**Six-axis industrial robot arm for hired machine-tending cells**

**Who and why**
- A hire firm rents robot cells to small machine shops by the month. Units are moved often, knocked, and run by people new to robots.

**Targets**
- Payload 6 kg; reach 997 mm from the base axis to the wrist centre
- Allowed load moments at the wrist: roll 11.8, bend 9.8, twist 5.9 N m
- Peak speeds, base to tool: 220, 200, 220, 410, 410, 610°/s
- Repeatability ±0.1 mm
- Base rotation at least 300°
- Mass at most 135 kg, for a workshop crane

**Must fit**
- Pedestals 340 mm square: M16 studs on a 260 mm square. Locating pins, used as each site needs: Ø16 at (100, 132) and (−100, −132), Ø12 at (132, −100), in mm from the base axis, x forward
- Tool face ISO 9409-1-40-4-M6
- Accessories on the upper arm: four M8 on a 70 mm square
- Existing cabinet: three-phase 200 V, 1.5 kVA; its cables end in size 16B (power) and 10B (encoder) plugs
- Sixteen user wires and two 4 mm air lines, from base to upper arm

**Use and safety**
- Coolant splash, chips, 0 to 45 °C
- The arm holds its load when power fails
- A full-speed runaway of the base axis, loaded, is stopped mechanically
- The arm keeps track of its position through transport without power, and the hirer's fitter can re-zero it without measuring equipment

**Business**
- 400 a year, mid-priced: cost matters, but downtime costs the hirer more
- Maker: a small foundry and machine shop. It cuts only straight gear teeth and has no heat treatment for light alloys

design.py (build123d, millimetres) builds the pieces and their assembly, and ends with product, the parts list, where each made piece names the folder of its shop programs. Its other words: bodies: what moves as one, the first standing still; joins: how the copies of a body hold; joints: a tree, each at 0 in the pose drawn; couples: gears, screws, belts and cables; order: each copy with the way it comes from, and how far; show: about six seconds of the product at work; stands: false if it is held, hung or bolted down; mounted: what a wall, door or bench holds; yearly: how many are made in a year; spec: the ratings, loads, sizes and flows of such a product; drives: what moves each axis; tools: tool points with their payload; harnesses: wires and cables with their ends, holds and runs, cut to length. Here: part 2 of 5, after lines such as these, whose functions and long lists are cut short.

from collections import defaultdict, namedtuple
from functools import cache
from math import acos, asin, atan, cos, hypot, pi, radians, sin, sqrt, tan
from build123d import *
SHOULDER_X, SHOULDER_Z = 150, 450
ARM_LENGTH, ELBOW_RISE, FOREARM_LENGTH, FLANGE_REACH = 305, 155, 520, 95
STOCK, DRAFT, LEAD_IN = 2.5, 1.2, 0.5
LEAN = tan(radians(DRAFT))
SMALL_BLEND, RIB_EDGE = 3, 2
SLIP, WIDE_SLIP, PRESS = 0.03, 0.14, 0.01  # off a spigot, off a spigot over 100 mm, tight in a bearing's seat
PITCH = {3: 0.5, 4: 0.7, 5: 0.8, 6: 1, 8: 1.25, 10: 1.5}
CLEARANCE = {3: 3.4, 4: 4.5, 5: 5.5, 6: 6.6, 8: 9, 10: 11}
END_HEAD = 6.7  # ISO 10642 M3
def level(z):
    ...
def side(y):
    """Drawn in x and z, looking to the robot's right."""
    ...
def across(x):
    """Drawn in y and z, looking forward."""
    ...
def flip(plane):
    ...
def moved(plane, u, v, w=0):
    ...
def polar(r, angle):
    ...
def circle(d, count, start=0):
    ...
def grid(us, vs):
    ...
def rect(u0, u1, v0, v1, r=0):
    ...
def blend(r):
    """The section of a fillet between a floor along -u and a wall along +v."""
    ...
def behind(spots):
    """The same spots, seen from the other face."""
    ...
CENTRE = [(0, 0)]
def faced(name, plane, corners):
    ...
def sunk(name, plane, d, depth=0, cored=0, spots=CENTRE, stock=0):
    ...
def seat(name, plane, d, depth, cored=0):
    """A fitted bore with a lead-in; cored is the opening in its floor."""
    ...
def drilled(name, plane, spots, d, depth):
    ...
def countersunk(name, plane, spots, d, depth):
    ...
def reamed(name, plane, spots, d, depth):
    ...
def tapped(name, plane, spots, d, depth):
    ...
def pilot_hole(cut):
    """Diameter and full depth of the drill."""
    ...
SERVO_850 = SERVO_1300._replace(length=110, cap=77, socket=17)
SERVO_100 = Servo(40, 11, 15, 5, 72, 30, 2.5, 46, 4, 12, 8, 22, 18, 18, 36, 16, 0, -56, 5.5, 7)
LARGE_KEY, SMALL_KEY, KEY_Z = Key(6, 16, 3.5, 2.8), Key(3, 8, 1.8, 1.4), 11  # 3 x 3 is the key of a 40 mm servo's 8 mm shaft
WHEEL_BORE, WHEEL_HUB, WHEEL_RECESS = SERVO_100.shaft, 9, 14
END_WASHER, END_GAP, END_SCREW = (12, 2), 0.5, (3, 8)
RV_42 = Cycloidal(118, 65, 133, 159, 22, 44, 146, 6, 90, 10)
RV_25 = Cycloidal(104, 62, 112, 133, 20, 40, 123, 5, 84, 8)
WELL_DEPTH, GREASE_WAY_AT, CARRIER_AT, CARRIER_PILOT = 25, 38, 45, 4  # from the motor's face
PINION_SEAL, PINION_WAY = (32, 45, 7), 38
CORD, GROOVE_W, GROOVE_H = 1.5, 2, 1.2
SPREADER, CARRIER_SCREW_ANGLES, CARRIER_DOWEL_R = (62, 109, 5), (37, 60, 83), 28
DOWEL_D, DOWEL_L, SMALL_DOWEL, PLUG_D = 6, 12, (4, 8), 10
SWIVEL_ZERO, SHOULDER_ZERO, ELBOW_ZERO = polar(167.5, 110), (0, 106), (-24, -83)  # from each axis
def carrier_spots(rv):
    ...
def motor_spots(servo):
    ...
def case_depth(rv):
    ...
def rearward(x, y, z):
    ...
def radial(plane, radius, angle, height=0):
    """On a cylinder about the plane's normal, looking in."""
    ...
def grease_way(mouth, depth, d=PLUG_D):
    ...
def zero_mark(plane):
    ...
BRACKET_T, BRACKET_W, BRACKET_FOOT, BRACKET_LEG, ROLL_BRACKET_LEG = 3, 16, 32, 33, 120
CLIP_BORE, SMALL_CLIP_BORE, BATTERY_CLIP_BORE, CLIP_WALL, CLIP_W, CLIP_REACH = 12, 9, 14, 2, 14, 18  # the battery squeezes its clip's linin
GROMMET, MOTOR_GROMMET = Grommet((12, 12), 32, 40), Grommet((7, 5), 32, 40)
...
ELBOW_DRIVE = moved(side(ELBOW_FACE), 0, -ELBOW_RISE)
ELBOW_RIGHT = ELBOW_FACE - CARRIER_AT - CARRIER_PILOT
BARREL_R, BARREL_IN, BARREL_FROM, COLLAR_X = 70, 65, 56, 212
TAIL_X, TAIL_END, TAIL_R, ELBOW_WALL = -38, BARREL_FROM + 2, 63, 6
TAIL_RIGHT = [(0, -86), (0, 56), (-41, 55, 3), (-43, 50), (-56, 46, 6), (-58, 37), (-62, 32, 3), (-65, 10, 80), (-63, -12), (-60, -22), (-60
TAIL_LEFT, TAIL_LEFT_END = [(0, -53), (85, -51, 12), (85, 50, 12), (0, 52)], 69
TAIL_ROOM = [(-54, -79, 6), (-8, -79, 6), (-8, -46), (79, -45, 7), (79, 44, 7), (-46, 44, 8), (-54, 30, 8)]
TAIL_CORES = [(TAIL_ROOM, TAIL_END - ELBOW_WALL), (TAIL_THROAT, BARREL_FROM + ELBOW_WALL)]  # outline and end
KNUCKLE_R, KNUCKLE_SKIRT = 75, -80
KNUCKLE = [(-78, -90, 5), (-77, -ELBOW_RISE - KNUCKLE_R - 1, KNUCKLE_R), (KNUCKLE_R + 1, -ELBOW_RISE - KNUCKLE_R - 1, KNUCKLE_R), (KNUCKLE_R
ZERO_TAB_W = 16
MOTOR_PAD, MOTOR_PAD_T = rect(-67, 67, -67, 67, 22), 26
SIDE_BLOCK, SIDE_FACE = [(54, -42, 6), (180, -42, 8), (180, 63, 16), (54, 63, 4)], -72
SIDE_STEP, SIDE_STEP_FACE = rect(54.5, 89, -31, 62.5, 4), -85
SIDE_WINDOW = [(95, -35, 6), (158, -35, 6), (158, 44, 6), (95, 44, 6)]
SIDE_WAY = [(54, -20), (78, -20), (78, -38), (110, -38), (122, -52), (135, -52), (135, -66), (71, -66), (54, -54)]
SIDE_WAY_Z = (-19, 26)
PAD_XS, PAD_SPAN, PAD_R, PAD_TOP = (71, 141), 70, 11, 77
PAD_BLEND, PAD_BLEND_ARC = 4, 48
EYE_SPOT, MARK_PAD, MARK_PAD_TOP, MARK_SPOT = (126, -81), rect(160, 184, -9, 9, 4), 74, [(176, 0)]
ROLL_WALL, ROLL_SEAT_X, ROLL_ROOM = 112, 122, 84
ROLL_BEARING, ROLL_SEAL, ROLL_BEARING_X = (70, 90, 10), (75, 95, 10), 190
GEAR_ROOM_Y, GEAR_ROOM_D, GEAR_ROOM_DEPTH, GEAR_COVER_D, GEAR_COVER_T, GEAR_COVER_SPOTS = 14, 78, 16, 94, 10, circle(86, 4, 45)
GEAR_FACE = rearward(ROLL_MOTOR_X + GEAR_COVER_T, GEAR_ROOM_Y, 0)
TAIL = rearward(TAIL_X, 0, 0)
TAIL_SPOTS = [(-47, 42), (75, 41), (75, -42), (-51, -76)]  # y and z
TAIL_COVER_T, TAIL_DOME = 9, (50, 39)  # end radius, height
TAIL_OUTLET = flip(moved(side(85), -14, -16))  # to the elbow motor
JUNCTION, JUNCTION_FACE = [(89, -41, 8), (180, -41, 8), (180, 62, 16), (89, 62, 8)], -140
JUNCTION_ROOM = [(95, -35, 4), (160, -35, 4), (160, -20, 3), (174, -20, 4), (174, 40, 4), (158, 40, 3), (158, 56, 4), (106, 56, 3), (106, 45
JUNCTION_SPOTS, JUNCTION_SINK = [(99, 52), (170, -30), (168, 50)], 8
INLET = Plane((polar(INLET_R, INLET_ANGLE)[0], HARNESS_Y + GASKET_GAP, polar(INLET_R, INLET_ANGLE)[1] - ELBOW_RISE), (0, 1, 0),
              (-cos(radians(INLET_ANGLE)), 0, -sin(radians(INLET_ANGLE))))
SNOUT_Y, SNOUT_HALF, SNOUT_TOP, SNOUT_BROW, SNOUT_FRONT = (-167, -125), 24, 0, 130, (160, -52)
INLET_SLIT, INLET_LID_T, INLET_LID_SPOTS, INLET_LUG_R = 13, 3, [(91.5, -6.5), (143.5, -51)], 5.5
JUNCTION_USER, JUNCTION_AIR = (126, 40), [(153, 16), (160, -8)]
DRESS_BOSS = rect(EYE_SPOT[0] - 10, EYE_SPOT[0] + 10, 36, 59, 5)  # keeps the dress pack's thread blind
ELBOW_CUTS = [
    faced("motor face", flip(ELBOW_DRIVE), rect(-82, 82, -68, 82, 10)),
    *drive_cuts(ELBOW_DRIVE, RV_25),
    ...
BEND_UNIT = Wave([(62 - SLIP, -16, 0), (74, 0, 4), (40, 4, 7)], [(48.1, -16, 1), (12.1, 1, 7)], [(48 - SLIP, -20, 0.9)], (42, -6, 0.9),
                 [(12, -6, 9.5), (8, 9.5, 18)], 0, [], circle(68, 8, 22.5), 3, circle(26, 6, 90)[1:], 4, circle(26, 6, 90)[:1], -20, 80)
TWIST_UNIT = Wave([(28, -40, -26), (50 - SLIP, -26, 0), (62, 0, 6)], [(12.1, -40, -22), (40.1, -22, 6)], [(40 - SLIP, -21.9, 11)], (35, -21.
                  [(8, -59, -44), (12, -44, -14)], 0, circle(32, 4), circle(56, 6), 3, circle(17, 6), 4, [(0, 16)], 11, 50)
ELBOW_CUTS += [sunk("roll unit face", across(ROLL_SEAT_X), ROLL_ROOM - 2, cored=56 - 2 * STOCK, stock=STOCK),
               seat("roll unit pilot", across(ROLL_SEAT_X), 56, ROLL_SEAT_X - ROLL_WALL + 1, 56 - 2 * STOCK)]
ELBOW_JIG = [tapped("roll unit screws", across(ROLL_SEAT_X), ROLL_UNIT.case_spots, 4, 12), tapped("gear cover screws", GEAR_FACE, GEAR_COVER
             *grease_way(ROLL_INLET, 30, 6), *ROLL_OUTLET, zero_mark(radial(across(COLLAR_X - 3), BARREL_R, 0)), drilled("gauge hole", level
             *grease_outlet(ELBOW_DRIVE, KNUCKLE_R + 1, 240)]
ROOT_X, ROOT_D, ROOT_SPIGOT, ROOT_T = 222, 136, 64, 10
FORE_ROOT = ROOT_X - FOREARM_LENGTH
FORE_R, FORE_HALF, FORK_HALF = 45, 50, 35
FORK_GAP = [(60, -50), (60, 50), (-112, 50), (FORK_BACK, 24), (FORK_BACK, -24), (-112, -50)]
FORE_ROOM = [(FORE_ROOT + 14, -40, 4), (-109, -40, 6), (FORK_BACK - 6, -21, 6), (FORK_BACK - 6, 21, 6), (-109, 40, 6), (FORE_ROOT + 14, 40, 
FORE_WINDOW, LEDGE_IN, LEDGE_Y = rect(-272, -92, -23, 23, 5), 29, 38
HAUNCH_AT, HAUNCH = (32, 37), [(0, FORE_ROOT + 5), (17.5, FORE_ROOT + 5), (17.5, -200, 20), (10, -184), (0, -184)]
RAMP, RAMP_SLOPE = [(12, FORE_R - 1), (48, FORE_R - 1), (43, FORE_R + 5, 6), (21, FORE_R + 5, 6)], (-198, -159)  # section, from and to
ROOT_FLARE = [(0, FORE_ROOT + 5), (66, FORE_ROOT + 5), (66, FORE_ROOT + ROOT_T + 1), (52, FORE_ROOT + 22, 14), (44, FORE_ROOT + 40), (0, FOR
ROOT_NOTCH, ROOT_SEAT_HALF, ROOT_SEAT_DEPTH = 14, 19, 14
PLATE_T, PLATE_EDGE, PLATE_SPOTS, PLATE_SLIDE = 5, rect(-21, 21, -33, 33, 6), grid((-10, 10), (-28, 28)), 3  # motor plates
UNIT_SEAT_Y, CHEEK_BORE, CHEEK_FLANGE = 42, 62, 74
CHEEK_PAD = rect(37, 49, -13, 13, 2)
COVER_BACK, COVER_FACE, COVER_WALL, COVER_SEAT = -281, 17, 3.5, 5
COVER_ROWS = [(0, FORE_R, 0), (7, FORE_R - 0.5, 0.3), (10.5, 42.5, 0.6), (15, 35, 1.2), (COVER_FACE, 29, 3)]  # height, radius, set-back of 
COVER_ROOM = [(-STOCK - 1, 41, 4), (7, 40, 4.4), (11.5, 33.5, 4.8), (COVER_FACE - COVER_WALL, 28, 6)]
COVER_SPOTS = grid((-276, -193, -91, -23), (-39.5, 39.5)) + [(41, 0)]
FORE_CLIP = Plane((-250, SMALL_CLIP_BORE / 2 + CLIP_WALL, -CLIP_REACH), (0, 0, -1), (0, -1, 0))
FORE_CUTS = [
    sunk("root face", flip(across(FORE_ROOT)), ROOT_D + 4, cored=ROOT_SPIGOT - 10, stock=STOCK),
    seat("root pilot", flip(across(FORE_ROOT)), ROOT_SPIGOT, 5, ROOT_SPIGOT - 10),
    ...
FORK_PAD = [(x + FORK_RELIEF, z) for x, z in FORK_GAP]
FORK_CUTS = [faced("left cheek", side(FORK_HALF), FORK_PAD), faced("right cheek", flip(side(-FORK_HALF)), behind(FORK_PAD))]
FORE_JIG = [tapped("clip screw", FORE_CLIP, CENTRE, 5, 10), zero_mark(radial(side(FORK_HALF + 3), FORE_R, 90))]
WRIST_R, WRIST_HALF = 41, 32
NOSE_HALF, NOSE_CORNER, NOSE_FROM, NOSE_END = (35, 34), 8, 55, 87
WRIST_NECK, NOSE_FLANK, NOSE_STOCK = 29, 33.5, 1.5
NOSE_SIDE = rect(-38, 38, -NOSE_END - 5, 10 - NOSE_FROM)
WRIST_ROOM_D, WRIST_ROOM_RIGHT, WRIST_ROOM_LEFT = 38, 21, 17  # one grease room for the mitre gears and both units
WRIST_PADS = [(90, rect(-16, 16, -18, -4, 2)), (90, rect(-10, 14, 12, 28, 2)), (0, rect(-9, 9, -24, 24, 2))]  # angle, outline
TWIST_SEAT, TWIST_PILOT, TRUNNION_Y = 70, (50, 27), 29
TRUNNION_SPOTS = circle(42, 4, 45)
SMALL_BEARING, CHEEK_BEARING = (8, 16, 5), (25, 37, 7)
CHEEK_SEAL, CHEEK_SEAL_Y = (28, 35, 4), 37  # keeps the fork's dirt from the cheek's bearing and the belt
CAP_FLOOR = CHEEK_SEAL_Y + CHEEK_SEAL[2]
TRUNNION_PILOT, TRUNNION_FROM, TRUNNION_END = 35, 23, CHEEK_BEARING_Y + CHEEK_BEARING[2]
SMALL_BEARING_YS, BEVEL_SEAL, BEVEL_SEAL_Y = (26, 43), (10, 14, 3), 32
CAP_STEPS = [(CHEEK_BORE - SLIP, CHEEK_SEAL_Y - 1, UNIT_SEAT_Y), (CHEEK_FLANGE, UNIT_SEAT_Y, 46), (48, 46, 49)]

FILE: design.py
CAP_BORES = [(30, CAP_STEPS[0][1], CHEEK_SEAL_Y), (CHEEK_SEAL[1], CHEEK_SEAL_Y, CAP_FLOOR), (CHEEK_BEARING[1] + PRESS, CAP_FLOOR, CAP_STEPS[-1][2])]
PULLEY_Y, PULLEY_W, PULLEY_FLANGE = 50, 12, (35, 1)
PULLEY_SINK = (PULLEY_W - WHEEL_HUB) / 2
PULLEY_TEETH, PULLEY_D, PULLEY_GROOVE, PULLEY_TIP_R = 20, 30.7, (3.2, 2.1), 0.45  # HTD 5M; groove width and depth
BELT_W, BELT_T = 9, 1.6
BEVEL_SHAFT_STEPS = [(WHEEL_BORE - PRESS, 11, 31), (BEVEL_SEAL[0], 31, 43), (WHEEL_BORE - PRESS, 43, 60)]
BEVEL_KEY_ZS = (BEVEL_SHAFT_STEPS[0][1], BEVEL_SHAFT_STEPS[-1][2] - SMALL_KEY.length)
# Mitre gears with 0.1 mm of backlash, lapped in pairs; their teeth are straight instead of spiral
BEVEL_MODULE, BEVEL_TEETH, BEVEL_FACE, BEVEL_TIP, BEVEL_ROOT, BEVEL_PLAY = 2, 15, 5, 1.7, 2.3, 0.05
BEVEL_CONE = BEVEL_MODULE * BEVEL_TEETH / sqrt(2)
BEVEL_HUB, SHIM = (19, 18.5, 25), (WHEEL_BORE, 10.5, 1)  # a shim behind the ground hub sets each gear's cone
PULLEY_SPACER_Y = SMALL_BEARING_YS[1] + SMALL_BEARING[2]
PULLEY_SPACER = (*SHIM[:2], PULLEY_Y + PULLEY_SINK - PULLEY_SPACER_Y)
BEVEL_SHAFT_JIG = [tapped("end screw", end, CENTRE, END_SCREW[0], END_SCREW[1] - 1) for end in (flip(level(BEVEL_SHAFT_STEPS[0][1])), level(BEVEL_SHAFT_STEPS[-1][2]))]
NOSE, BEND_FACE, BEND_ROOM = flip(level(-NOSE_END)), flip(side(UNIT_SEAT_Y + BEND_UNIT.output_face)), (CHEEK_BORE + 2, 7)
WRIST_INLET, WRIST_OUTLET = rearward(-WRIST_NECK, 0, -37), radial(side(0), WRIST_R, 160)
WRIST_CUTS = [
    faced("nose", NOSE, rect(-38, 38, -38, 38)),
    sunk("flange room", NOSE, 63, NOSE_END - TWIST_SEAT, TWIST_PILOT[0] - 2 * STOCK),
    seat("twist unit pilot", flip(level(-TWIST_SEAT)), *TWIST_PILOT, 34),
    tapped("twist unit screws", flip(level(-TWIST_SEAT)), TWIST_UNIT.case_spots, 3, 8),
    faced("left flank", flip(side(NOSE_FLANK)), behind(NOSE_SIDE)),
    faced("right flank", side(-NOSE_FLANK), NOSE_SIDE),
    sunk("bend unit room", flip(side(WRIST_HALF)), *BEND_ROOM),
    seat("bend output pilot", BEND_FACE.offset(3), 48, 3),
    drilled("bend output screws", BEND_FACE, BEND_UNIT.output_spots, CLEARANCE[4], 8),
    reamed("bend output pin", BEND_FACE, BEND_UNIT.output_pin, SMALL_DOWEL[0] - 2 * PRESS, 8),
    drilled("grease way", BEND_FACE, CENTRE, WHEEL_BORE, 8),
    sunk("trunnion flange", side(-WRIST_HALF), 51, WRIST_HALF - TRUNNION_Y, 30),
    seat("trunnion pilot", side(-TRUNNION_Y), TRUNNION_PILOT, TRUNNION_Y - WRIST_ROOM_RIGHT + 1, 30),
    sunk("screw face", side(WRIST_ROOM_LEFT), 34, stock=STOCK),
    tapped("trunnion screws", side(-TRUNNION_Y), TRUNNION_SPOTS, 3, 6)]
WRIST_JIG = [zero_mark(radial(side(WRIST_HALF - 6), WRIST_R + 0.5, 90)), zero_mark(rearward(-NOSE_HALF[0], 0, 3 - NOSE_END)),
             *grease_way(WRIST_INLET, 14, 6), *grease_way(WRIST_OUTLET, 24)]
# Tool face to ISO 9409-1-40-4-M6; a dowel clocks it to the twist unit and takes a knock
FLANGE_FLOOR, FLANGE_PILOT, FLANGE_WEB = TWIST_SEAT + TWIST_UNIT.output_face, 3, 4
FLANGE_STEPS = [(46, FLANGE_FLOOR - FLANGE_PILOT, FLANGE_FLOOR), (50, FLANGE_FLOOR, FLANGE_REACH)]
FLANGE_BORES = [(40, FLANGE_FLOOR - FLANGE_PILOT, FLANGE_FLOOR), (10, FLANGE_FLOOR, FLANGE_FLOOR + FLANGE_WEB), (25, FLANGE_FLOOR + FLANGE_WEB, FLANGE_REACH)]
FLANGE_CUTS = [tapped("tool screws", level(FLANGE_REACH), circle(40, 4, 45), 6, 8), reamed("tool pin", level(FLANGE_REACH), [(20, 0)], 6, 7),
               drilled("output screws", flip(level(FLANGE_FLOOR)), TWIST_UNIT.output_spots, CLEARANCE[4], FLANGE_WEB + 1),
               reamed("output pin", flip(level(FLANGE_FLOOR)), behind(TWIST_UNIT.output_pin), SMALL_DOWEL[0] - PRESS, 5)]
FLANGE_JIG = [zero_mark(radial(level(NOSE_END + 3), FLANGE_STEPS[-1][0] / 2, 180))]


# ================================================================ sketches and features that the pieces share
def outline(plane, corners):
    """A polygon; a third number rounds that corner."""
    if sum(a[0] * b[1] - a[1] * b[0] for a, b in zip(corners, [*corners[1:], corners[0]])) < 0:
        corners = corners[::-1]
    with BuildSketch(plane) as sketch:
        Polygon(*[c[:2] for c in corners], align=None)
        for u, v, *radius in corners:
            if any(radius):
                fillet(sketch.vertices().sort_by_distance((u, v, 0))[0], radius[0])
    return sketch.sketch


def discs(plane, d, spots=CENTRE):
    with BuildSketch(plane) as sketch:
        with Locations(*spots):
            Circle(d / 2)
    return sketch.sketch


def hexagon(plane, flats):
    return outline(plane, circle(flats / cos(pi / 6), 6))


def boss(sketch, height, edge=0, draft=DRAFT):
    """Adds a drafted extrusion with a rounded top edge."""
    normal = sketch.faces()[0].normal_at()
    with BuildPart(mode=Mode.PRIVATE) as lump:
        extrude(sketch, height, taper=draft)
        if edge:
            fillet(lump.faces().sort_by(Axis((0, 0, 0), normal))[-1].edges(), edge)
    add(lump.part)


def rib(sketch, thickness, edge, rounded):
    """Adds a plate about the sketch; the edges of its two faces are rounded where their middle passes the test."""
    with BuildPart(mode=Mode.PRIVATE) as plate:
        extrude(sketch, thickness / 2, both=True)
        fillet([e for face in plate.faces().sort_by(SortBy.AREA)[-2:] for e in face.edges() if rounded(e @ 0.5)], edge)
    add(plate.part)


def parted(sketch, reach):
    """Drafts what has been drawn, both ways from the sketch on the mould's parting."""
    extrude(sketch, reach, both=True, taper=DRAFT, mode=Mode.INTERSECT)


def spin(plane, profile, mode=Mode.ADD, start=0, arc=360):
    """Revolves a profile of (radius, height) about the plane's normal."""
    out = plane.x_dir * cos(radians(start)) + plane.y_dir * sin(radians(start))
    return revolve(outline(Plane(plane.origin, out, out.cross(plane.z_dir)), profile), Axis(plane.origin, plane.z_dir), arc, mode=mode)


def contour(steps, way, edge):
    """The line along steps of (diameter, from, to), with its outer corners chamfered; way is 1 on a shaft and -1 in a bore."""
    line = []
    for k, (d, z0, z1) in enumerate(steps):
        drops = [way * (d - steps[n][0]) / 2 if 0 <= n < len(steps) else 2 * edge for n in (k - 1, k + 1)]
        first, last = (max(0, min(edge, drop)) for drop in drops)
        line += [(d / 2 - way * first, z0), (d / 2, z0 + first), (d / 2, z1 - last), (d / 2 - way * last, z1)]
    return list(dict.fromkeys((round(r, 4), round(z, 4)) for r, z in line))


def turned(steps, bores=(), edge=LEAD_IN, plane=Plane.XY, mode=Mode.ADD):
    inside = contour(bores, -1, edge) if bores else [(0, steps[0][1]), (0, steps[-1][2])]
    spin(plane, contour(steps, 1, edge) + inside[::-1], mode)


def core(plane, steps):
    turned(steps, edge=0, plane=plane, mode=Mode.SUBTRACT)


def cut_groove(bore, plane):
    middle = (bore + CORD) / 2
    spin(plane, rect(middle - GROOVE_W / 2, middle + GROOVE_W / 2, -GROOVE_H, GROOVE_H), Mode.SUBTRACT)


def cut_neck(d, z0, z1):
    """A groove round a shaft or spigot, down to this diameter."""
    spin(level(0), rect(d / 2, d / 2 + 2 * GROOVE_H, z0, z1), Mode.SUBTRACT)


def machine(cuts):
    """Cuts faces, pockets, seats, slots and holes."""
    for cut in cuts:
        r, above = cut.d / 2, cut.stock + 0.5
        if cut.kind in ("face", "pocket"):
            extrude(outline(cut.plane.offset(-cut.depth), cut.spots), cut.depth + above, mode=Mode.SUBTRACT)
            continue
        if cut.kind == "groove":
            cut_groove(cut.d, cut.plane)
            continue
        if cut.kind == "slot":
            inner, outer = map(Vector, behind(cut.spots))
            for width, depth, taper in ((cut.d, cut.depth, 0), (cut.d + 2 * LEAD_IN, 2 * LEAD_IN, 45)):
                with BuildSketch(flip(cut.plane), mode=Mode.PRIVATE) as slot:
                    SlotCenterPoint((inner + outer) / 2, outer, width)
                extrude(slot.sketch, depth, taper=taper, mode=Mode.SUBTRACT)
            continue
        if cut.kind == "countersink":
            wall = [(END_HEAD / 2, 0), (r, r - END_HEAD / 2), (r, -cut.depth), (0, -cut.depth)]
        elif cut.kind == "sink":
            wall = [(r, above), (r, -cut.depth), (0, -cut.depth)]
        elif cut.kind == "seat":
            wall = [(r + LEAD_IN, 0), (r, -LEAD_IN), (r, -cut.depth), (0, -cut.depth)]
        else:
            d, depth = pilot_hole(cut)
            wall = list(dict.fromkeys([(r, above), (r, -cut.depth), (d / 2, -cut.depth), (d / 2, -depth), (0, -depth - 0.3 * d)]))
        tool = spin(Plane.XY, [(0, wall[0][1]), *wall], Mode.PRIVATE)
        add([moved(cut.plane, *spot).location * tool for spot in cut.spots], mode=Mode.SUBTRACT)


def key_seat(key, d, z0, z1=None):
    """The floor of a key's seat on the +x side of a shaft."""
    z1 = z0 + key.length if z1 is None else z1
    with BuildSketch(Plane((d / 2 - key.seat, 0, (z0 + z1) / 2), (0, 0, 1), (1, 0, 0))) as sketch:
        SlotOverall(z1 - z0, key.width)
    return sketch.sketch


def cut_key_seat(key, d, z0, run_out=0):
    """It may run out of the shaft's upper (1) or lower (-1) end."""
    ends = (z0 + min(run_out, 0) * key.width, z0 + key.length + max(run_out, 0) * key.width)
    extrude(key_seat(key, d, *ends), key.width, mode=Mode.SUBTRACT)


def cut_keyway(key, d, z0, z1):
    extrude(outline(level(z0), rect(0, d / 2 + key.way, -key.width / 2, key.width / 2)), z1 - z0, mode=Mode.SUBTRACT)


def core_drive(drive):
    core(drive, [(SERVO_850.pilot - 2 * STOCK, -2 * STOCK, WELL_DEPTH - STOCK), (PINION_WAY - 2 * STOCK, WELL_DEPTH - STOCK, CARRIER_AT + CARRIER_PILOT + 1)])


def core_case(plane, rv):
    core(plane, [(rv.body - 2 * STOCK, STOCK - case_depth(rv), 3 * STOCK)])


# ================================================================ castings
@cache
def base_casting():
    half, under = FOOT / 2, STOP_FLOOR - STOP_FLOOR_T
    with BuildPart() as stop_block:
        boss(outline(level(under), rect(STOP_LID_BACK - 1, -COLUMN_R, -STOP_LID_HALF - 1, STOP_LID_HALF + 1, 10)), TRACK_Z + STOCK - under)
        core(level(0), [(2 * DRUM_IN, under, DISC_TOP)])
    with BuildPart() as base:
        spin(level(0), [(0, FOOT_T - 4), (DRUM_R + 8, FOOT_T - 4), (DRUM_R + 8, FOOT_T - 0.5), (DRUM_R, FOOT_T + 1, 6), (DRUM_R, FOOT_T + 12), (0, FOOT_T + 12)])
        extrude(outline(level(0), rect(0.5 - half, half - 0.5, 0.5 - half, half - 0.5)), 2 * FOOT_T, mode=Mode.INTERSECT)
        for plan in (rect(-half, half, -half, half, FOOT_R), rect(-PAD_W / 2, PAD_W / 2, -PAD_OUT, PAD_OUT, 3), rect(0, PAD_OUT, -PAD_W / 2, PAD_W / 2, 3)):
            boss(outline(level(-STOCK), plan), FOOT_T + STOCK, 2, 0)
        spin(level(0), [(0, FOOT_T + 12), (DRUM_R, FOOT_T + 12), (DRUM_R, RIM_FROM, 5), (RIM_R, RIM_FROM, 2), (RIM_R - 0.5, RIM_TOP + STOCK), (0, RIM_TOP + STOCK)])
        boss(outline(level(BOX_FROM), BOX_PLAN), BOX_TOP - BOX_FROM, 5)
        boss(outline(level(BOX_FROM), rect(-180, -120, -BOX_HALF - 3, BOX_HALF + 3, 8)), FOOT_T - BOX_FROM, 2)
        boss(outline(level(BOX_TOP - 8), rect(-146, -60, 2.5 - NECK_HALF, NECK_HALF - 2.5, 20)), RIM_FROM - BOX_TOP + 12, 3)
        for way in (1, -1):
            wall = NECK_HALF - (FOOT_T - BOX_FROM) * LEAN
            extrude(outline(across(NECK_BACK - 4), [(way * (wall - u), FOOT_T + v, *r) for u, v, *r in blend(SMALL_BLEND)]), NECK_FRONT - NECK_BACK)
            extrude(outline(level(FOOT_T - 1), [(x, way * y, *r) for x, y, *r in NECK_COVE]), RIM_FROM - FOOT_T + 2, dir=(-1.1 * LEAN, -way * LEAN, 1))
        split(bisect_by=across(BOX_BACK - STOCK))
        # the room for the harness, round the column and out through the box
        spin(level(0), [(COLUMN_R, FLOOR_T, COLUMN_COVE), (DRUM_IN, FLOOR_T, 5), (DRUM_IN, DISC_TOP), (0, DISC_TOP), (0, COLUMN_TOP + STOCK), (COLUMN_R, COLUMN_TOP + STOCK)], Mode.SUBTRACT)
        extrude(outline(level(FLOOR_T), BOX_ROOM), BOX_TOP - 9 - FLOOR_T, mode=Mode.SUBTRACT)
        extrude(outline(PANEL_SEAT, BOX_WINDOW), 16, both=True, mode=Mode.SUBTRACT)
        # the track, and behind it the block that holds the swivel's stop
        add(stop_block.part)
        with BuildSketch(level(TRACK_Z + STOCK)):
            Circle(TRACK_R - STOCK)
            add(outline(Plane.XY, rect(STOP_LID_BACK, 0, STOCK - STOP_LID_HALF, STOP_LID_HALF - STOCK)))
        extrude(amount=DISC_TOP - TRACK_Z, mode=Mode.SUBTRACT)
        pocket = rect(STOP_BACK + STOCK, STOP_FRONT - STOCK, STOCK - STOP_HALF, STOP_HALF - STOCK, STOP_CORNER - STOCK)
        extrude(outline(level(TRACK_Z + STOCK), pocket), STOP_FLOOR - TRACK_Z, taper=DRAFT, mode=Mode.SUBTRACT)
        roof = COLUMN_TOP - case_depth(RV_42) - 10
        spin(level(0), [(0, -2 * STOCK), (COLUMN_IN + 3, -2 * STOCK), (COLUMN_IN, roof, 8), (0, roof)], Mode.SUBTRACT)
        extrude(discs(level(-STOCK), DRAIN_POCKET, DRAIN_SPOTS), BOX_FROM + STOCK, taper=15, mode=Mode.SUBTRACT)
        grooves = [(spot, (0, 0)) for spot in DRAIN_SPOTS] + [((x, y), (-PAD_OUT, y)) for x, y in sorted(DRAIN_SPOTS)[:2]]
        for start, end in grooves:
            with BuildSketch(level(-STOCK)):
                SlotCenterPoint((Vector(start) + Vector(end)) / 2, start, DRAIN_GROOVE)
            extrude(amount=BOX_FROM + STOCK, taper=15, mode=Mode.SUBTRACT)
        extrude(discs(flip(level(FOOT_T)), FOOT_PIN_SINK[0], [(-FOOT_PINS[0], FOOT_PINS[1])]), FOOT_PIN_SINK[1], both=True, taper=15, mode=Mode.SUBTRACT)
        core_case(level(COLUMN_TOP), RV_42)
    return base.part


def make_base():
    with BuildPart() as base:
        add(base_casting())
        machine(BASE_DRAINS + BASE_CUTS + BASE_JIG)
    return base.part

def bowl(wall):
    """The cone that carries the shoulder, or with a wall the room in it."""
    (r0, z0), (r1, z1) = BOWL_FOOT, BOWL_TOP
    limits = rect(HOUSING_RIGHT + WEB_T, BOWL_LEFT - wall, z0 - 1, z1 + 1) if wall else [(HOUSING_RIGHT, z0 - 1), (HOUSING_RIGHT, z1), *BOWL_RIM, (BOWL_LEFT, z0 - 1)]
    with BuildPart() as cone:
        spin(level(0), [(0, z0), (r0 - wall, z0), (r1 - wall, z1), (0, z1)], start=-90, arc=180)
        extrude(outline(across(0), limits), r1 + 1, mode=Mode.INTERSECT)
    return cone.part


def duct_blend():
    """The cove in which the duct's crown meets the right cheek."""
    face = side(RIGHT_CHEEK[0])
    with BuildPart() as cove:
        extrude(discs(face, 2 * RIM_R, [(0, COVER_TOP)]), -1)
        extrude(outline(moved(face, 0, -0.2), DUCT_OUT), DUCT_BLEND_R + 1)
        fillet(cove.faces().filter_by(Axis.Y).sort_by(Axis.Y)[1].inner_wires()[0].edges(), DUCT_BLEND_R)
        extrude(outline(face, rect(CHEEK[-2][0], CHEEK[1][0] - CHEEK_EDGE - 1, DUCT_OUT[4][1], CHEEK_TOP)), DUCT_BLEND_R + 1, mode=Mode.INTERSECT)
        extrude(outline(moved(face, 0, 2), DUCT_IN), DUCT_BLEND_R + 1, mode=Mode.SUBTRACT)
    return cove.part


@cache
def turret_casting():
    axis = moved(side(0), SHOULDER_X, SHOULDER_Z)
    with BuildPart() as room:
        spin(level(0), DOME_ROOM, start=180)
        split(bisect_by=side(RIGHT_CHEEK[0]), keep=Keep.BOTTOM)
        extrude(outline(side(HOUSING_RIGHT), WEB_FOOT), -WEB_T, mode=Mode.SUBTRACT)
        extrude(outline(moved(across(WEB_HEEL), HOUSING_RIGHT, DISC_TOP), blend(WEB_COVE)), RIM_R - WEB_HEEL, mode=Mode.SUBTRACT)
    with BuildPart() as cove:
        extrude(outline(moved(across(0), HOUSING_RIGHT, DOME_TOP), blend(WEB_COVE)), RIM_R)
        spin(level(0), rect(DOME_IN, DOME_OUT, DISC_TOP, SHOULDER_Z), Mode.INTERSECT)
    with BuildPart() as turret:
        spin(level(0), DOME, start=-90, arc=180)
        add(bowl(0))
        with Locations(BLISTER_AT):
            Sphere(BLISTER_R, rotation=(0, 0, 135))
        spin(Plane(BLISTER_AT), BLISTER_BLEND, start=-85, arc=120)
        boss(outline(side(0), WING), WING_REACH, 2)
        boss(outline(flip(side(0)), behind(WING)), WING_REACH, 2)
        add(bowl(BOWL_WALL), mode=Mode.SUBTRACT)
        add(room.part, mode=Mode.SUBTRACT)
        extrude(outline(side(0), MOTOR_WAY), 60, mode=Mode.SUBTRACT)
        extrude(outline(side(RIGHT_CHEEK[0]), [*DUCT_IN, (DUCT_IN[-1][0], DUCT_IN[0][1])]), 60, mode=Mode.SUBTRACT)
        spin(level(0), [(0, DISC_FROM - STOCK), (RIM_R, DISC_FROM - STOCK), (RIM_R, DISC_TOP, 10), (0, DISC_TOP)], start=180)
        add(cove.part)
        boss(discs(level(DISC_TOP), WEB_BOSS[0], HUB_SPOTS[-1:]), WEB_BOSS[1], 2)
        # shoulder housing, with its stops
        spin(axis, [(0, -HOUSING_LEFT), (HOUSING_R - HOUSING_LEFT * LEAN, -HOUSING_LEFT, 3), (HOUSING_R, 0), (HOUSING_R + HOUSING_RIGHT * LEAN, -HOUSING_RIGHT), (0, -HOUSING_RIGHT)], start=180)
        boss(outline(side(0), CROWN_PAD), -HOUSING_RIGHT)
        extrude(outline(across(0), HOUSING_BEVEL), 2 * SHOULDER_X, mode=Mode.SUBTRACT)
        boss(outline(side(HOUSING_RIGHT), STOP_BLOCK), STOP_BLOCK_H)
        boss(outline(side(HOUSING_RIGHT), REAR_BLOCK), STOP_BLOCK_H, draft=0)
        for web, thickness in REAR_WEBS:
            extrude(outline(side(HOUSING_RIGHT), web), -thickness)
        boss(outline(side(HOUSING_RIGHT + ZERO_PAD_T), ZERO_PAD), ZERO_PAD_T)
        with BuildSketch(BUFFER_FACE):
            SlotCenterPoint(Vector(BUFFER_SPOTS[1]) * 0.9, BUFFER_SPOTS[1], BUFFER_D + 6)
        extrude(amount=-BUFFER_LUG_T)
        core(SHOULDER_DRIVE, [(MOTOR_RECESS, -HOUSING_LEFT, -STOCK)])
        core_drive(SHOULDER_DRIVE)
        # cheeks with the lifting threads, and the harness duct
        for y0, y1 in (RIGHT_CHEEK, LEFT_CHEEK):
            rib(outline(side((y0 + y1) / 2), CHEEK), y1 - y0, CHEEK_EDGE, lambda p: p.X > 2 * EYE_X and p.Z > DISC_TOP)
        extrude(outline(side(RIGHT_CHEEK[0]), DUCT_OUT + DUCT_IN), RIGHT_CHEEK[0] - DUCT_FACE - COVER_GAP)
        extrude(outline(side(RIGHT_CHEEK[0]), [DUCT_OUT[0], DUCT_OUT[1][:2], (DUCT_OUT[1][0], COVER_TOP)]), -GROMMET_WALL)
        extrude(discs(side(DUCT_FACE), SKIRT_BOSS[0], SKIRT_SPOT), -SKIRT_BOSS[1])
        add(duct_blend())
        core(DUCT_OUTLET, [(GROMMET.hole, -GROMMET_WALL - 1, 1)])
        extrude(outline(level(DISC_TOP - 1), rect(0, 8, BOWL_LEFT, 163)), COVER_TOP - DISC_TOP)
        extrude(discs(level(DISC_TOP), POST_D, POST_SPOTS), COVER_TOP - COVER_T - DISC_TOP, taper=DRAFT)
        extrude(outline(across(STOP_PIN_R - 25), STOP_WINDOW), 40, mode=Mode.SUBTRACT)
        boss(outline(level(DISC_TOP - 4), STOP_BOSS), STOP_BOSS_TOP - DISC_TOP + 4, 2)
        core(level(0), [(HUB_SPIGOT - 2 * STOCK, RIM_FROM, DISC_TOP + 1)])
        radius, start, sweep_by, width = CABLE_SLOT
        for z, wall, mode in ((DISC_TOP, KERB_W, Mode.ADD), (RIM_FROM, 0, Mode.SUBTRACT)):
            with BuildSketch(level(z)):
                with BuildLine(mode=Mode.PRIVATE):
                    middle = CenterArc((0, 0), radius, start, sweep_by)
                SlotArc(middle, width + 2 * wall)
            extrude(amount=DISC_TOP + KERB_H - z, mode=mode)
    return turret.part


def make_turret():
    with BuildPart() as turret:
        add(turret_casting())
        machine(TURRET_CUTS + TURRET_JIG)
    return turret.part


@cache
def lower_arm_casting():
    lower, upper = side(0), moved(side(0), 0, ARM_LENGTH)
    with BuildPart() as arm:
        # the channel whose curled walls guard the harness
        with BuildSketch(level(0)):
            with BuildLine():
                Polyline(CHANNEL_IN[-1], (CHANNEL_IN[-1][0] - 1, ARM_WEB - 4), (CHANNEL_IN[-1][0] - 5, ARM_WEB), (0, ARM_WEB), (0, ARM_BACK), (ARM_HALF + 1, ARM_BACK), CHANNEL_OUT[0])
                ThreePointArc(*CHANNEL_OUT)
                Line(CHANNEL_OUT[-1], CHANNEL_IN[0])
                ThreePointArc(*CHANNEL_IN)
            make_face()
            mirror(about=Plane.YZ)
        extrude(amount=ARM_LENGTH, dir=(0, 0, 1))
        extrude(outline(across(0), CHANNEL_SIDE), LOWER_HUB_R, both=True, mode=Mode.INTERSECT)
        rims = [face for face in arm.faces().filter_by(GeomType.PLANE) if face.normal_at().Y < -0.5 and face.normal_at().Z > 0.1]
        fillet([e for face in rims for e in face.edges().sort_by(SortBy.LENGTH)[-2:]], RIB_EDGE)
        for z in CHANNEL_RIBS:
            rib(outline(level(z), CHANNEL_RIB), CHANNEL_RIB_T, RIB_EDGE, lambda p: abs(p.X) < CHANNEL_IN[0][0] and p.Y < ARM_WEB)
        for face in CLIP_FACES:
            boss(discs(face.offset(face.origin.Y - ARM_WEB - 1), 16), ARM_WEB + 1 - face.origin.Y)
        boss(outline(side(ARM_WEB + 1), SPINE), CHANNEL_RIB_T + 1, 2)
        # lower hub
        spin(lower, [(0, -LOWER_HUB_RIM), (LOWER_HUB_R - 0.5, -LOWER_HUB_RIM), (LOWER_HUB_R + 0.5, -ARM_BACK), (LOWER_HUB_R, -LOWER_HUB_FACE, 3), (0, -LOWER_HUB_FACE)], start=90)
        boss(outline(side(ARM_BACK), FLARE), ARM_BACK - LOWER_HUB_FACE)
        for way in (1, -1):
            lobe = [(way * u, *rest) for u, *rest in HUB_LOBE]
            boss(outline(side(ARM_BACK), lobe), ARM_BACK - LOWER_HUB_FACE)
            boss(outline(flip(side(ARM_BACK)), behind(lobe)), LOWER_HUB_FACE + HUB_LOBE_T - ARM_BACK)
            rib(outline(across(way * (GUSSET_X + GUSSET_T / 2)), GUSSET), GUSSET_T, RIB_EDGE, lambda p: p.Y < LOWER_HUB_FACE and p.Z < GUSSET[-1][1] - 1)
        spin(lower, rect(LOWER_HUB_R - 4, HUB_BAND_R, -LOWER_HUB_RIM, HUB_BAND_W - LOWER_HUB_RIM), start=90 - HUB_BAND_ARC / 2, arc=HUB_BAND_ARC)
        spin(lower, rect(LOWER_HUB_R - 3, VISOR_R, -LOWER_HUB_RIM, 4 - ARM_BACK), start=VISOR_FROM, arc=VISOR_TO - VISOR_FROM)
        spin(lower, rect(LOWER_HUB_R + 2, VISOR_R - 7, -HOUSING_RIGHT, 70), Mode.SUBTRACT, VISOR_FROM - 1, VISOR_TO - VISOR_FROM + 2)
        extrude(outline(across(0), STOP_RIB), STOP_RIB_HALF, both=True)
        extrude(outline(side(ARM_BACK), rect(9 - STOP_RIB_HALF, STOP_RIB_HALF - 9, STOP_RIB_TOP + 12, 200, 6)), ARM_BACK - LOWER_HUB_RIM, mode=Mode.SUBTRACT)
        boss(outline(flip(side(ARM_BACK - 1)), behind(ARM_PAD)), ARM_PAD_H, 2)
        extrude(outline(side(ARM_BACK), rect(-30, 30, 140, 210)), -ARM_PAD_H, mode=Mode.SUBTRACT)
        # upper hub
        boss(discs(moved(upper, 0, 0, -ARM_BACK), 2 * UPPER_HUB_R + 1), ARM_BACK - UPPER_HUB_FACE)
        for spot in circle(2 * UPPER_HUB_R - 2, 4)[:3]:
            boss(discs(moved(upper, *spot, -ARM_BACK), 2 * HUB_LUG_R + 1), ARM_BACK - UPPER_HUB_FACE)
        boss(outline(side(ARM_BACK), ARM_NECK), ARM_BACK - ARM_BOSS_FACE + 2)
        extrude(outline(side(ARM_WEB), [(-45, 215), (45, 215), (45, 246, 3), (0, 226, 60), (-45, 246, 3)]), 20, mode=Mode.SUBTRACT)
        spin(upper, [(UPPER_HUB_R - 2, -ARM_WEB - 1), (UPPER_HUB_R + HUB_ROUND + 0.5, -ARM_WEB - 1), (UPPER_HUB_R + HUB_ROUND, -UPPER_HUB_FACE, HUB_ROUND - 1),
                     (UPPER_HUB_R - 2, -UPPER_HUB_FACE)], start=270 - HUB_ROUND_ARC / 2, arc=HUB_ROUND_ARC)
        boss(discs(side(ARM_BACK), 2 * ARM_BOSS_R, [ARM_BOSS]), ARM_BACK - ARM_BOSS_FACE, 2)
        boss(discs(moved(upper, *ELBOW_ZERO, -ARM_WEB), ZERO_BOSS[0]), ZERO_BOSS[1], 2)
        core(LOWER_SEAT, [(RV_42.flange + 2 - 2 * STOCK, STOCK, 45)])
        core_case(LOWER_SEAT, RV_42)
        core_case(UPPER_SEAT, RV_25)
    return arm.part


def make_lower_arm():
    with BuildPart() as arm:
        add(lower_arm_casting())
        machine(ARM_CUTS + ARM_JIG)
    return arm.part


def tail_section(x):
    with BuildSketch(across(x)) as section:
        Circle(TAIL_R)
        add(outline(Plane.XY, TAIL_RIGHT))
        add(outline(Plane.XY, TAIL_LEFT))
    return section.sketch


def tail_room(x, plan=TAIL_ROOM):
    with BuildSketch(across(x)) as section:
        Circle(TAIL_R - ELBOW_WALL)
        add(outline(Plane.XY, plan))
        with Locations(*TAIL_SPOTS):
            Circle(7, mode=Mode.SUBTRACT)
    return section.sketch


@cache
def elbow_casting():
    back = TAIL_X - STOCK
    with BuildPart() as housing:
        boss(outline(across(BARREL_FROM), TAIL_LEFT), TAIL_LEFT_END - BARREL_FROM, 8, 0)
        parted(outline(side(0), rect(0, TAIL_LEFT_END, -BARREL_R, BARREL_R)), 2 * BARREL_R)
        extrude(tail_section(back), TAIL_END - back)
        spin(across(0), [(0, BARREL_FROM - 1), (TAIL_R - 1, BARREL_FROM - 1), (BARREL_R, BARREL_FROM + 0.5, 4), (BARREL_R, COLLAR_X + STOCK), (0, COLLAR_X + STOCK)], start=-90)
        boss(outline(side(0), SIDE_BLOCK), STOCK - SIDE_FACE)
        boss(outline(side(0), SIDE_STEP), -SIDE_STEP_FACE, 2)
        boss(outline(side(ELBOW_FACE), KNUCKLE), ELBOW_FACE - ELBOW_RIGHT)
        boss(outline(ELBOW_DRIVE.offset(-STOCK), MOTOR_PAD), MOTOR_PAD_T + 2 * STOCK, 3)
        spin(moved(side(0), 0, -ELBOW_RISE), [(KNUCKLE_R - 7.5, -ELBOW_RIGHT - 1), (KNUCKLE_R - 1, -ELBOW_RIGHT - 1), (KNUCKLE_R - 1.5, -KNUCKLE_SKIRT), (KNUCKLE_R - 7, -KNUCKLE_SKIRT)])
        with BuildSketch(ELBOW_DRIVE, mode=Mode.PRIVATE) as tab:
            SlotCenterPoint(Vector(ELBOW_ZERO) * 0.95, ELBOW_ZERO, ZERO_TAB_W)
        boss(tab.sketch, ELBOW_FACE - KNUCKLE_SKIRT)
        for x in PAD_XS:
            with BuildSketch(moved(level(PAD_TOP + STOCK), x, 0)) as pad:
                Rectangle(2 * PAD_R - 4, PAD_SPAN)
                with Locations((0, -PAD_SPAN / 2), (0, PAD_SPAN / 2)):
                    Circle(PAD_R)
            extrude(amount=-30)
            spin(across(x + PAD_R - 2), [(BARREL_R + v, -u, *r) for u, v, *r in blend(PAD_BLEND)], start=90 - PAD_BLEND_ARC / 2, arc=PAD_BLEND_ARC)
            foot = moved(level(SIDE_BLOCK[2][1] - (PAD_SPAN / 2 + PAD_R) * LEAN), x, -PAD_SPAN / 2)
            spin(foot, [(PAD_R - u, v, *r) for u, v, *r in blend(SMALL_BLEND)], start=165, arc=210)
        spin(across(SIDE_BLOCK[1][0] - BARREL_R * LEAN), [(BARREL_R + v - 0.2, -u, *r) for u, v, *r in blend(SMALL_BLEND)], start=138, arc=70)
        boss(outline(level(MARK_PAD_TOP - 7), MARK_PAD), 7, 1.5)
        # motor room, gear room, shaft bore and the way in from the junction box
        for plan, x in TAIL_CORES:
            extrude(tail_room(back, plan), x - back, mode=Mode.SUBTRACT)
        wall = GEAR_FACE.origin.X - STOCK
        spin(across(0), [(0, BARREL_FROM + ELBOW_WALL - 1), (BARREL_IN, BARREL_FROM + ELBOW_WALL - 1), (BARREL_IN, wall, 3), (0, wall)], Mode.SUBTRACT, -90)
        core(moved(across(0), GEAR_ROOM_Y, 0), [(GEAR_ROOM_D - 2 * STOCK, wall, ROLL_WALL)])
        core(across(0), [(56 - 2 * STOCK, wall + GEAR_ROOM_DEPTH, ROLL_SEAT_X + STOCK), (ROLL_ROOM, ROLL_SEAT_X + STOCK, COLLAR_X + 2 * STOCK)])
        spin(across(0), rect(30, BARREL_R - 9, ROLL_SEAT_X + 2 * STOCK, ROLL_BEARING_X - 8, 8), Mode.SUBTRACT, -125, 165)
        extrude(outline(side(-50), SIDE_WINDOW), 30, mode=Mode.SUBTRACT)
        extrude(outline(level(SIDE_WAY_Z[0]), SIDE_WAY), SIDE_WAY_Z[1] - SIDE_WAY_Z[0], mode=Mode.SUBTRACT)
        core(TAIL_OUTLET, [(MOTOR_GROMMET.hole, -GROMMET_WALL - 1, 1)])
        core_drive(ELBOW_DRIVE)
    return housing.part


def make_elbow_housing():
    with BuildPart() as housing:
        add(elbow_casting())
        machine(ELBOW_CUTS + ELBOW_JIG)
    return housing.part


TAIL_COVER_CUTS = [faced("joint face", across(TAIL_X), rect(-68, 88, -90, 66)), drilled("screw holes", across(TAIL_X), TAIL_SPOTS, CLEARANCE[4], TAIL_COVER_T + 1),
                   sunk("screw seats", TAIL.offset(TAIL_COVER_T), 10, 1, spots=behind(TAIL_SPOTS), stock=22)]


@cache
def tail_cover_casting():
    end_r, height = TAIL_DOME
    with BuildPart() as cover:
        joint = TAIL.offset(-STOCK)
        for plan in (discs(joint, 2 * TAIL_R), outline(joint, behind(TAIL_RIGHT)), outline(joint, behind(TAIL_LEFT))):
            boss(plan, TAIL_COVER_T + STOCK)
        spin(TAIL, [(0, 1), (TAIL_R - 3.5, 1), (TAIL_R - 3.5, TAIL_COVER_T + 4, 20), (end_r + 1, height, 6), (0, height)], start=90)
        boss(outline(TAIL.offset(TAIL_COVER_T - 1), rect(20, 68, -48, 48, 12)), 11, 2, 25)
        extrude(tail_room(TAIL_X + STOCK), 4 - TAIL_COVER_T - STOCK, mode=Mode.SUBTRACT)
        spin(TAIL, [(0, 0), (TAIL_R - 9, 0), (TAIL_R - 9.5, TAIL_COVER_T + 6, 16), (end_r - 2.5, height - 4, 4), (0, height - 4)], Mode.SUBTRACT, 90)
        extrude(outline(TAIL.offset(4), rect(20, 64, -44, 44, 10)), 11, taper=25, mode=Mode.SUBTRACT)
    return cover.part


def make_tail_cover():
    with BuildPart() as cover:
        add(tail_cover_casting())
        machine(TAIL_COVER_CUTS)
    return cover.part


JUNCTION_CUTS = [faced("joint face", flip(side(SIDE_FACE)), rect(85, 184, -66, 45)),
                 drilled("screw holes", flip(side(SIDE_FACE)), behind(JUNCTION_SPOTS), CLEARANCE[6], SIDE_FACE - JUNCTION_FACE - JUNCTION_SINK + 1),
                 sunk("screw seats", side(JUNCTION_FACE), 11, JUNCTION_SINK, spots=JUNCTION_SPOTS),
                 drilled("user socket", side(JUNCTION_FACE), [JUNCTION_USER], USER_HOLE, 7), tapped("socket screws", moved(side(JUNCTION_FACE), *JUNCTION_USER), USER_SCREWS, 3, 8),
                 tapped("air unions", side(JUNCTION_FACE), JUNCTION_AIR, 10, 10),
                 faced("lid face", side(SNOUT_Y[0]), rect(82, 156, -78, 2)), tapped("lid screws", side(SNOUT_Y[0]), INLET_LID_SPOTS, 3, 7)]
JUNCTION_JIG = [tapped("dress pack screw", level(JUNCTION[-1][1]), [EYE_SPOT], 10, 15)]


def snout(wall):
    """The side of the junction box's snout, or with a wall of the room in it."""
    mouth = [INLET.from_local_coords((0, way * (SNOUT_HALF - wall * 0.7), -GROMMET_WALL * bool(wall))) for way in (1, -1)]
    back, low = sorted(((p.X, p.Z) for p in mouth))
    return [(*back, 3), (*low, 3), (SNOUT_FRONT[0] - 1.4 * wall, SNOUT_FRONT[1] + 0.3 * wall, 20 - wall), (SNOUT_BROW - 0.6 * wall, SNOUT_TOP - wall, 18), (back[0], SNOUT_TOP - wall, 3)]


def snout_room(plane):
    with BuildSketch(plane) as room:
        add(outline(Plane.XY, snout(5)))
        with Locations(*INLET_LID_SPOTS):
            Circle(INLET_LUG_R, mode=Mode.SUBTRACT)
    return room.sketch


@cache
def junction_casting():
    with BuildPart() as box:
        boss(outline(side(SIDE_FACE + STOCK), JUNCTION), SIDE_FACE + STOCK - JUNCTION_FACE, 3)
        boss(outline(side(SNOUT_Y[1]), snout(0)), SNOUT_Y[1] - SNOUT_Y[0] + STOCK)
        extrude(outline(side(SIDE_FACE + STOCK), JUNCTION_ROOM), SIDE_FACE + STOCK - JUNCTION_FACE - ELBOW_WALL, mode=Mode.SUBTRACT)
        extrude(snout_room(side(SNOUT_Y[1] - 4)), SNOUT_Y[1] - SNOUT_Y[0], mode=Mode.SUBTRACT)
        extrude(outline(side(SIDE_FACE + STOCK), DRESS_BOSS), STOCK + 2 * (SIDE_FACE - EYE_SPOT[1]))
        core(INLET, [(GROMMET.hole, -GROMMET_WALL - 1, 1)])
        extrude(outline(INLET.offset(1), rect(-GROMMET.hole, 0, -INLET_SLIT / 2, INLET_SLIT / 2)), -GROMMET_WALL - 2, mode=Mode.SUBTRACT)
    return box.part


def make_junction_box():
    with BuildPart() as box:
        add(junction_casting())
        machine(JUNCTION_CUTS + JUNCTION_JIG)
    return box.part


def long_side(plane, back, r, corner=0):
    """The side of the forearm: square behind, round about the bend axis."""
    with BuildSketch(plane) as sketch:
        with BuildLine():
            Polyline((0, r), (back, r), (back, -r), (0, -r))
            ThreePointArc((0, -r), (r, 0), (0, r))
        make_face()
        if corner:
            fillet(sketch.vertices().group_by(Axis.X)[0], corner)
    return sketch.sketch


def haunch_ramps():
    """The flat slopes in which the four haunches run out."""
    start, end = RAMP_SLOPE
    with BuildPart() as ramps:
        extrude(outline(across(start), RAMP), end - start)
        extrude(outline(side(0), [(start, 0), (start, RAMP[-1][1] + 1.5), (end, FORE_R + 0.5), (end + 1, 0)]), -FORE_HALF, mode=Mode.INTERSECT)
        mirror(about=Plane.XZ)
        mirror(about=Plane.XY)
    return ramps.part

@cache
def forearm_casting():
    half, back, front = FORE_HALF + STOCK + 0.5, FORE_ROOT - STOCK - 0.5, FORE_ROOT + ROOT_T + STOCK
    with BuildPart() as flange:
        spin(across(0), [(0, back), (ROOT_D / 2, back), (ROOT_D / 2, front), (0, front)])
        parted(outline(level(0), rect(back, front, -ROOT_D, ROOT_D)), ROOT_D)
    with BuildPart() as forearm:
        spin(across(0), ROOT_FLARE)
        for way in (1, -1):
            notch = [(1 - ROOT_NOTCH, 0), (ROOT_NOTCH - 1, 0), (ROOT_NOTCH + 3, way * ROOT_D), (-ROOT_NOTCH - 3, way * ROOT_D)]
            extrude(outline(across(FORE_ROOT), notch), 60, mode=Mode.SUBTRACT)
        extrude(long_side(side(0), FORE_ROOT + ROOT_T, FORE_R), half, both=True)
        for y, z in grid(*[(-v, v) for v in HAUNCH_AT]):
            spin(moved(across(0), y, z), HAUNCH, start=-90 if z > 0 else 90)
        add(haunch_ramps())
        extrude(outline(across(FORE_R + 0.5), CHEEK_PAD), -6)
        parted(outline(level(0), rect(back, FORE_R + 0.5, -half, half)), ROOT_D)
        add(flange.part)
        extrude(outline(side(0), FORK_GAP), FORK_HALF - STOCK, both=True, mode=Mode.SUBTRACT)
        with BuildSketch(side(0)):
            add(outline(Plane.XY, FORK_GAP))
            add(outline(Plane.XY, FORK_PAD), mode=Mode.SUBTRACT)
        extrude(amount=FORK_HALF, both=True, mode=Mode.SUBTRACT)
        extrude(outline(side(0), FORE_ROOM), LEDGE_IN, both=True, mode=Mode.SUBTRACT)
        extrude(outline(side(0), FORE_WINDOW), half, both=True, mode=Mode.SUBTRACT)
        extrude(outline(FORE_CLIP, rect(-7, FORE_R - CLIP_REACH - 3, -7, 7)), -17)
        core(side(0), [(CHEEK_BORE - 2 * STOCK, -half, half)])
        core(across(FORE_ROOT), [(ROOT_SPIGOT - 8, -2 * STOCK, 16)])
    return forearm.part


def make_forearm():
    with BuildPart() as forearm:
        add(forearm_casting())
        machine(FORK_CUTS + FORE_CUTS + FORE_JIG)
    return forearm.part


SIDE_COVER_CUTS = [faced("joint face", flip(level(0)), rect(COVER_BACK - 4, FORE_R + 2, -FORE_R - 1, FORE_R + 1)),
                   sunk("screw seats", level(COVER_SEAT), 12, spots=COVER_SPOTS, stock=COVER_FACE - COVER_SEAT),
                   drilled("screw holes", level(COVER_SEAT), COVER_SPOTS, CLEARANCE[4], COVER_SEAT + 0.5)]


@cache
def side_cover_casting():
    with BuildPart() as room:
        loft([long_side(level(z), COVER_BACK + back, r, 3) for z, r, back in COVER_ROOM], ruled=True)
        extrude(discs(level(COVER_FACE), 19, COVER_SPOTS), -COVER_FACE - 2 * STOCK, taper=DRAFT, mode=Mode.SUBTRACT)
    with BuildPart() as cover:
        loft([long_side(level(z), COVER_BACK + back, r, 4) for z, r, back in [(-STOCK, FORE_R + 0.1, -0.1), *COVER_ROWS[1:]]], ruled=True)
        add(room.part.solids().sort_by(SortBy.VOLUME)[-1], mode=Mode.SUBTRACT)
    return cover.part


def make_side_cover():
    with BuildPart() as cover:
        add(side_cover_casting())
        machine(SIDE_COVER_CUTS)
    return cover.part


def nose_section(depth, inset=0, stock=NOSE_STOCK):
    x, y, c = NOSE_HALF[0] - inset, NOSE_HALF[1] - inset + stock, NOSE_CORNER + stock
    ridge = y + x * LEAN
    return outline(level(-depth), [(x, c - y), (x, y - c), (x - c, y), (0, ridge), (c - x, y), (-x, y - c), (-x, c - y), (c - x, -y), (0, -ridge), (x - c, -y)])


@cache
def wrist_casting():
    with BuildPart() as wrist:
        spin(side(0), [(0, -WRIST_HALF), (WRIST_R, -WRIST_HALF, 2), (WRIST_R, WRIST_HALF, 2), (0, WRIST_HALF)], start=-90)
        for angle, pad in WRIST_PADS:
            x, z = polar(1, angle)
            extrude(outline(Plane((x * (WRIST_R + 0.5), 0, z * (WRIST_R + 0.5)), (z, 0, -x), (x, 0, z)), pad), -6)
        parted(outline(across(0), rect(-WRIST_HALF, WRIST_HALF, -NOSE_END, WRIST_R + 0.5)), 2 * WRIST_R)
        inset, end = NOSE_HALF[0] - WRIST_NECK, NOSE_END + STOCK
        loft([nose_section(20, inset, 0), nose_section(NOSE_FROM - 8, inset, 0), nose_section(NOSE_FROM - 3, 1), nose_section(NOSE_FROM + 1), nose_section(end)], ruled=True)
        parted(outline(across(0), rect(-WRIST_R, WRIST_R, -end, NOSE_END)), 2 * WRIST_R)
        core(side(0), [(WRIST_ROOM_D, STOCK - WRIST_ROOM_LEFT, WRIST_ROOM_RIGHT), (30, WRIST_ROOM_RIGHT, WRIST_HALF + 1)])
        step = TWIST_SEAT - TWIST_PILOT[1] + STOCK
        core(flip(level(0)), [(35, 7, step), (TWIST_PILOT[0] - 2 * STOCK, step, end)])
    return wrist.part


def make_wrist_body():
    with BuildPart() as wrist:
        add(wrist_casting())
        machine(WRIST_CUTS + WRIST_JIG)
    return wrist.part


# ================================================================ sheet metal
def strip(plane, line, thickness):
    """The edge of a bent strip; the metal lies to the left of the line."""
    points = [Vector(p) for p in line]
    ways = [(b - a).normalized() for a, b in zip(points, points[1:])]
    near, far = [], []
    for p, a, b in zip(points, [ways[0], *ways], [*ways, ways[-1]]):
        q = p + Vector(0, 0, 1).cross(a + b) * (thickness / (1 + a.dot(b)))
        turn = a.cross(b).Z
        near.append((p.X, p.Y, (abs(turn) > 1e-6) * (BEND_R + thickness * (turn > 0))))
        far.append((q.X, q.Y, (abs(turn) > 1e-6) * (BEND_R + thickness * (turn < 0))))
    return outline(plane, near + far[::-1])


def make_cover_top():
    with BuildPart() as top:
        with BuildSketch(level(COVER_TOP - COVER_T)):
            with Locations(COVER_CENTRE):
                Circle(COVER_R)
            split(bisect_by=across(COVER_CORNER[0] + COVER_T), keep=Keep.BOTTOM)
            add(outline(Plane.XY, rect(-2 * COVER_R, 0, RIGHT_SKIRT[0][1], LEFT_SKIRT[-1][1])), mode=Mode.INTERSECT)
            corners = [[line[0], *((*p, BEND_R + COVER_T) for p in line[1:-1]), line[-1]] for line in (RIGHT_SKIRT, LEFT_SKIRT)]
            add(outline(Plane.XY, corners[0][:-1] + COVER_FRONT + corners[1]))
            with Locations(*POST_SPOTS):
                Circle(CLEARANCE[5] / 2, mode=Mode.SUBTRACT)
        extrude(amount=COVER_T)
    return top.part


def skirt_side(back):
    """The right skirt rises at its front end, where it closes the duct."""
    return [(back, COVER_FROM), (back, COVER_TOP - COVER_T), (DUCT_OUT[0][0], COVER_TOP - COVER_T), *DUCT_OUT[:-1], (DUCT_OUT[-1][0] - 3, COVER_FROM)]


def make_right_skirt():
    with BuildPart() as skirt:
        extrude(strip(level(COVER_FROM), RIGHT_SKIRT, COVER_T), CHEEK_TOP - COVER_FROM)
        extrude(outline(side(0), skirt_side(-2 * COVER_R)), 2 * COVER_R, mode=Mode.INTERSECT)
        extrude(discs(side(DUCT_FACE), SKIRT_HOLE, SKIRT_SPOT), COVER_T, mode=Mode.SUBTRACT)
    return skirt.part


def make_left_skirt():
    with BuildPart() as skirt:
        extrude(strip(level(COVER_FROM), LEFT_SKIRT, COVER_T), COVER_TOP - COVER_T - COVER_FROM)
    return skirt.part


REAR_SKIRT_ARC = 73


def make_rear_skirt():
    with BuildPart() as skirt:
        spin(moved(level(0), *COVER_CENTRE), rect(COVER_R - COVER_T, COVER_R, COVER_FROM, COVER_TOP - COVER_T), start=180 - REAR_SKIRT_ARC / 2, arc=REAR_SKIRT_ARC)
    return skirt.part


def stop_lid_blank():
    with BuildSketch() as blank:
        add(outline(Plane.XY, rect(STOP_LID_BACK, 0, -STOP_LID_HALF, STOP_LID_HALF, 9)))
        Circle(TRACK_R, mode=Mode.SUBTRACT)
        with Locations(*STOP_LID_SPOTS):
            Circle(CLEARANCE[8] / 2, mode=Mode.SUBTRACT)
    return blank.sketch


def make_stop_lid():
    """It keeps the slide and its bumpers down, and carries the base's rim across their pocket."""
    with BuildPart() as lid:
        extrude(stop_lid_blank(), RIM_TOP - TRACK_Z)
    return lid.part


INLET_LID_JIG = [countersunk("screw holes", level(INLET_LID_T), INLET_LID_SPOTS, CLEARANCE[3], INLET_LID_T + 0.5)]


def inlet_lid_blank():
    with BuildSketch() as blank:
        add(outline(Plane.XY, snout(0)))
        offset(amount=(SNOUT_Y[0] - SNOUT_Y[1]) * LEAN)
    return blank.sketch


def make_inlet_lid():
    with BuildPart() as lid:
        extrude(inlet_lid_blank(), INLET_LID_T)
        machine(INLET_LID_JIG)
    return lid.part


SOCKET_HOLES = [(socket.spot[0] + u, socket.spot[1] + v) for socket in (POWER_SOCKET, ENCODER_SOCKET) for u, v in socket.screws]
SPACER_HOLES = [(BOARD_AT[0] + u, BOARD_AT[1] + v) for u, v in BOARD_SPOTS]
PANEL_JIG = [tapped(name, level(PANEL_T), spots, d, PANEL_T + 2.5 * PITCH[d]) for name, spots, d in (
    ("sockets", SOCKET_HOLES, 4), ("spacers", SPACER_HOLES + PANEL_REST, 3), ("user socket", [(PANEL_USER[0] + u, PANEL_USER[1] + v) for u, v in USER_SCREWS], 3),
    ("earth and battery clip", PANEL_EARTH + PANEL_CLIP, 5), ("unions", [*PANEL_AIR, PANEL_GREASE], 10))]


def connector_plate_blank():
    with BuildSketch() as blank:
        add(outline(Plane.XY, PANEL_EDGE))
        for socket in (POWER_SOCKET, ENCODER_SOCKET):
            with Locations(socket.spot):
                RectangleRounded(*socket.cut, 2, mode=Mode.SUBTRACT)
        with Locations(PANEL_USER):
            Circle(USER_HOLE / 2, mode=Mode.SUBTRACT)
        with Locations(*PANEL_SPOTS):
            Circle(PANEL_T / 2, mode=Mode.SUBTRACT)
    return blank.sketch


def make_connector_plate():
    with BuildPart() as plate:
        extrude(connector_plate_blank(), PANEL_T)
        machine(PANEL_JIG)
    return plate.part


def spreader_blank(rv):
    with BuildSketch() as blank:
        Circle(SPREADER[1] / 2)
        Circle(SPREADER[0] / 2, mode=Mode.SUBTRACT)
        with Locations(*carrier_spots(rv)):
            Circle(CLEARANCE[rv.carrier_screw] / 2, mode=Mode.SUBTRACT)
    return blank.sketch


def make_spreader(rv):
    with BuildPart() as ring:
        extrude(spreader_blank(rv), SPREADER[2])
    return ring.part


PLATE_JIG = [tapped("motor screws", level(PLATE_T), motor_spots(SERVO_100), 4, PLATE_T + 2)]


def motor_plate_blank():
    with BuildSketch() as blank:
        add(outline(Plane.XY, PLATE_EDGE))
        Circle(SERVO_100.pilot / 2 + 0.1, mode=Mode.SUBTRACT)
        with Locations(*PLATE_SPOTS):
            SlotCenterToCenter(PLATE_SLIDE, CLEARANCE[4], mode=Mode.SUBTRACT)
    return blank.sketch


def make_motor_plate():
    """Its slots set a belt's tension."""
    with BuildPart() as plate:
        extrude(motor_plate_blank(), PLATE_T)
        machine(PLATE_JIG)
    return plate.part


def bracket_line(leg):
    return [(0, leg), (0, 0), (BRACKET_FOOT, 0)]
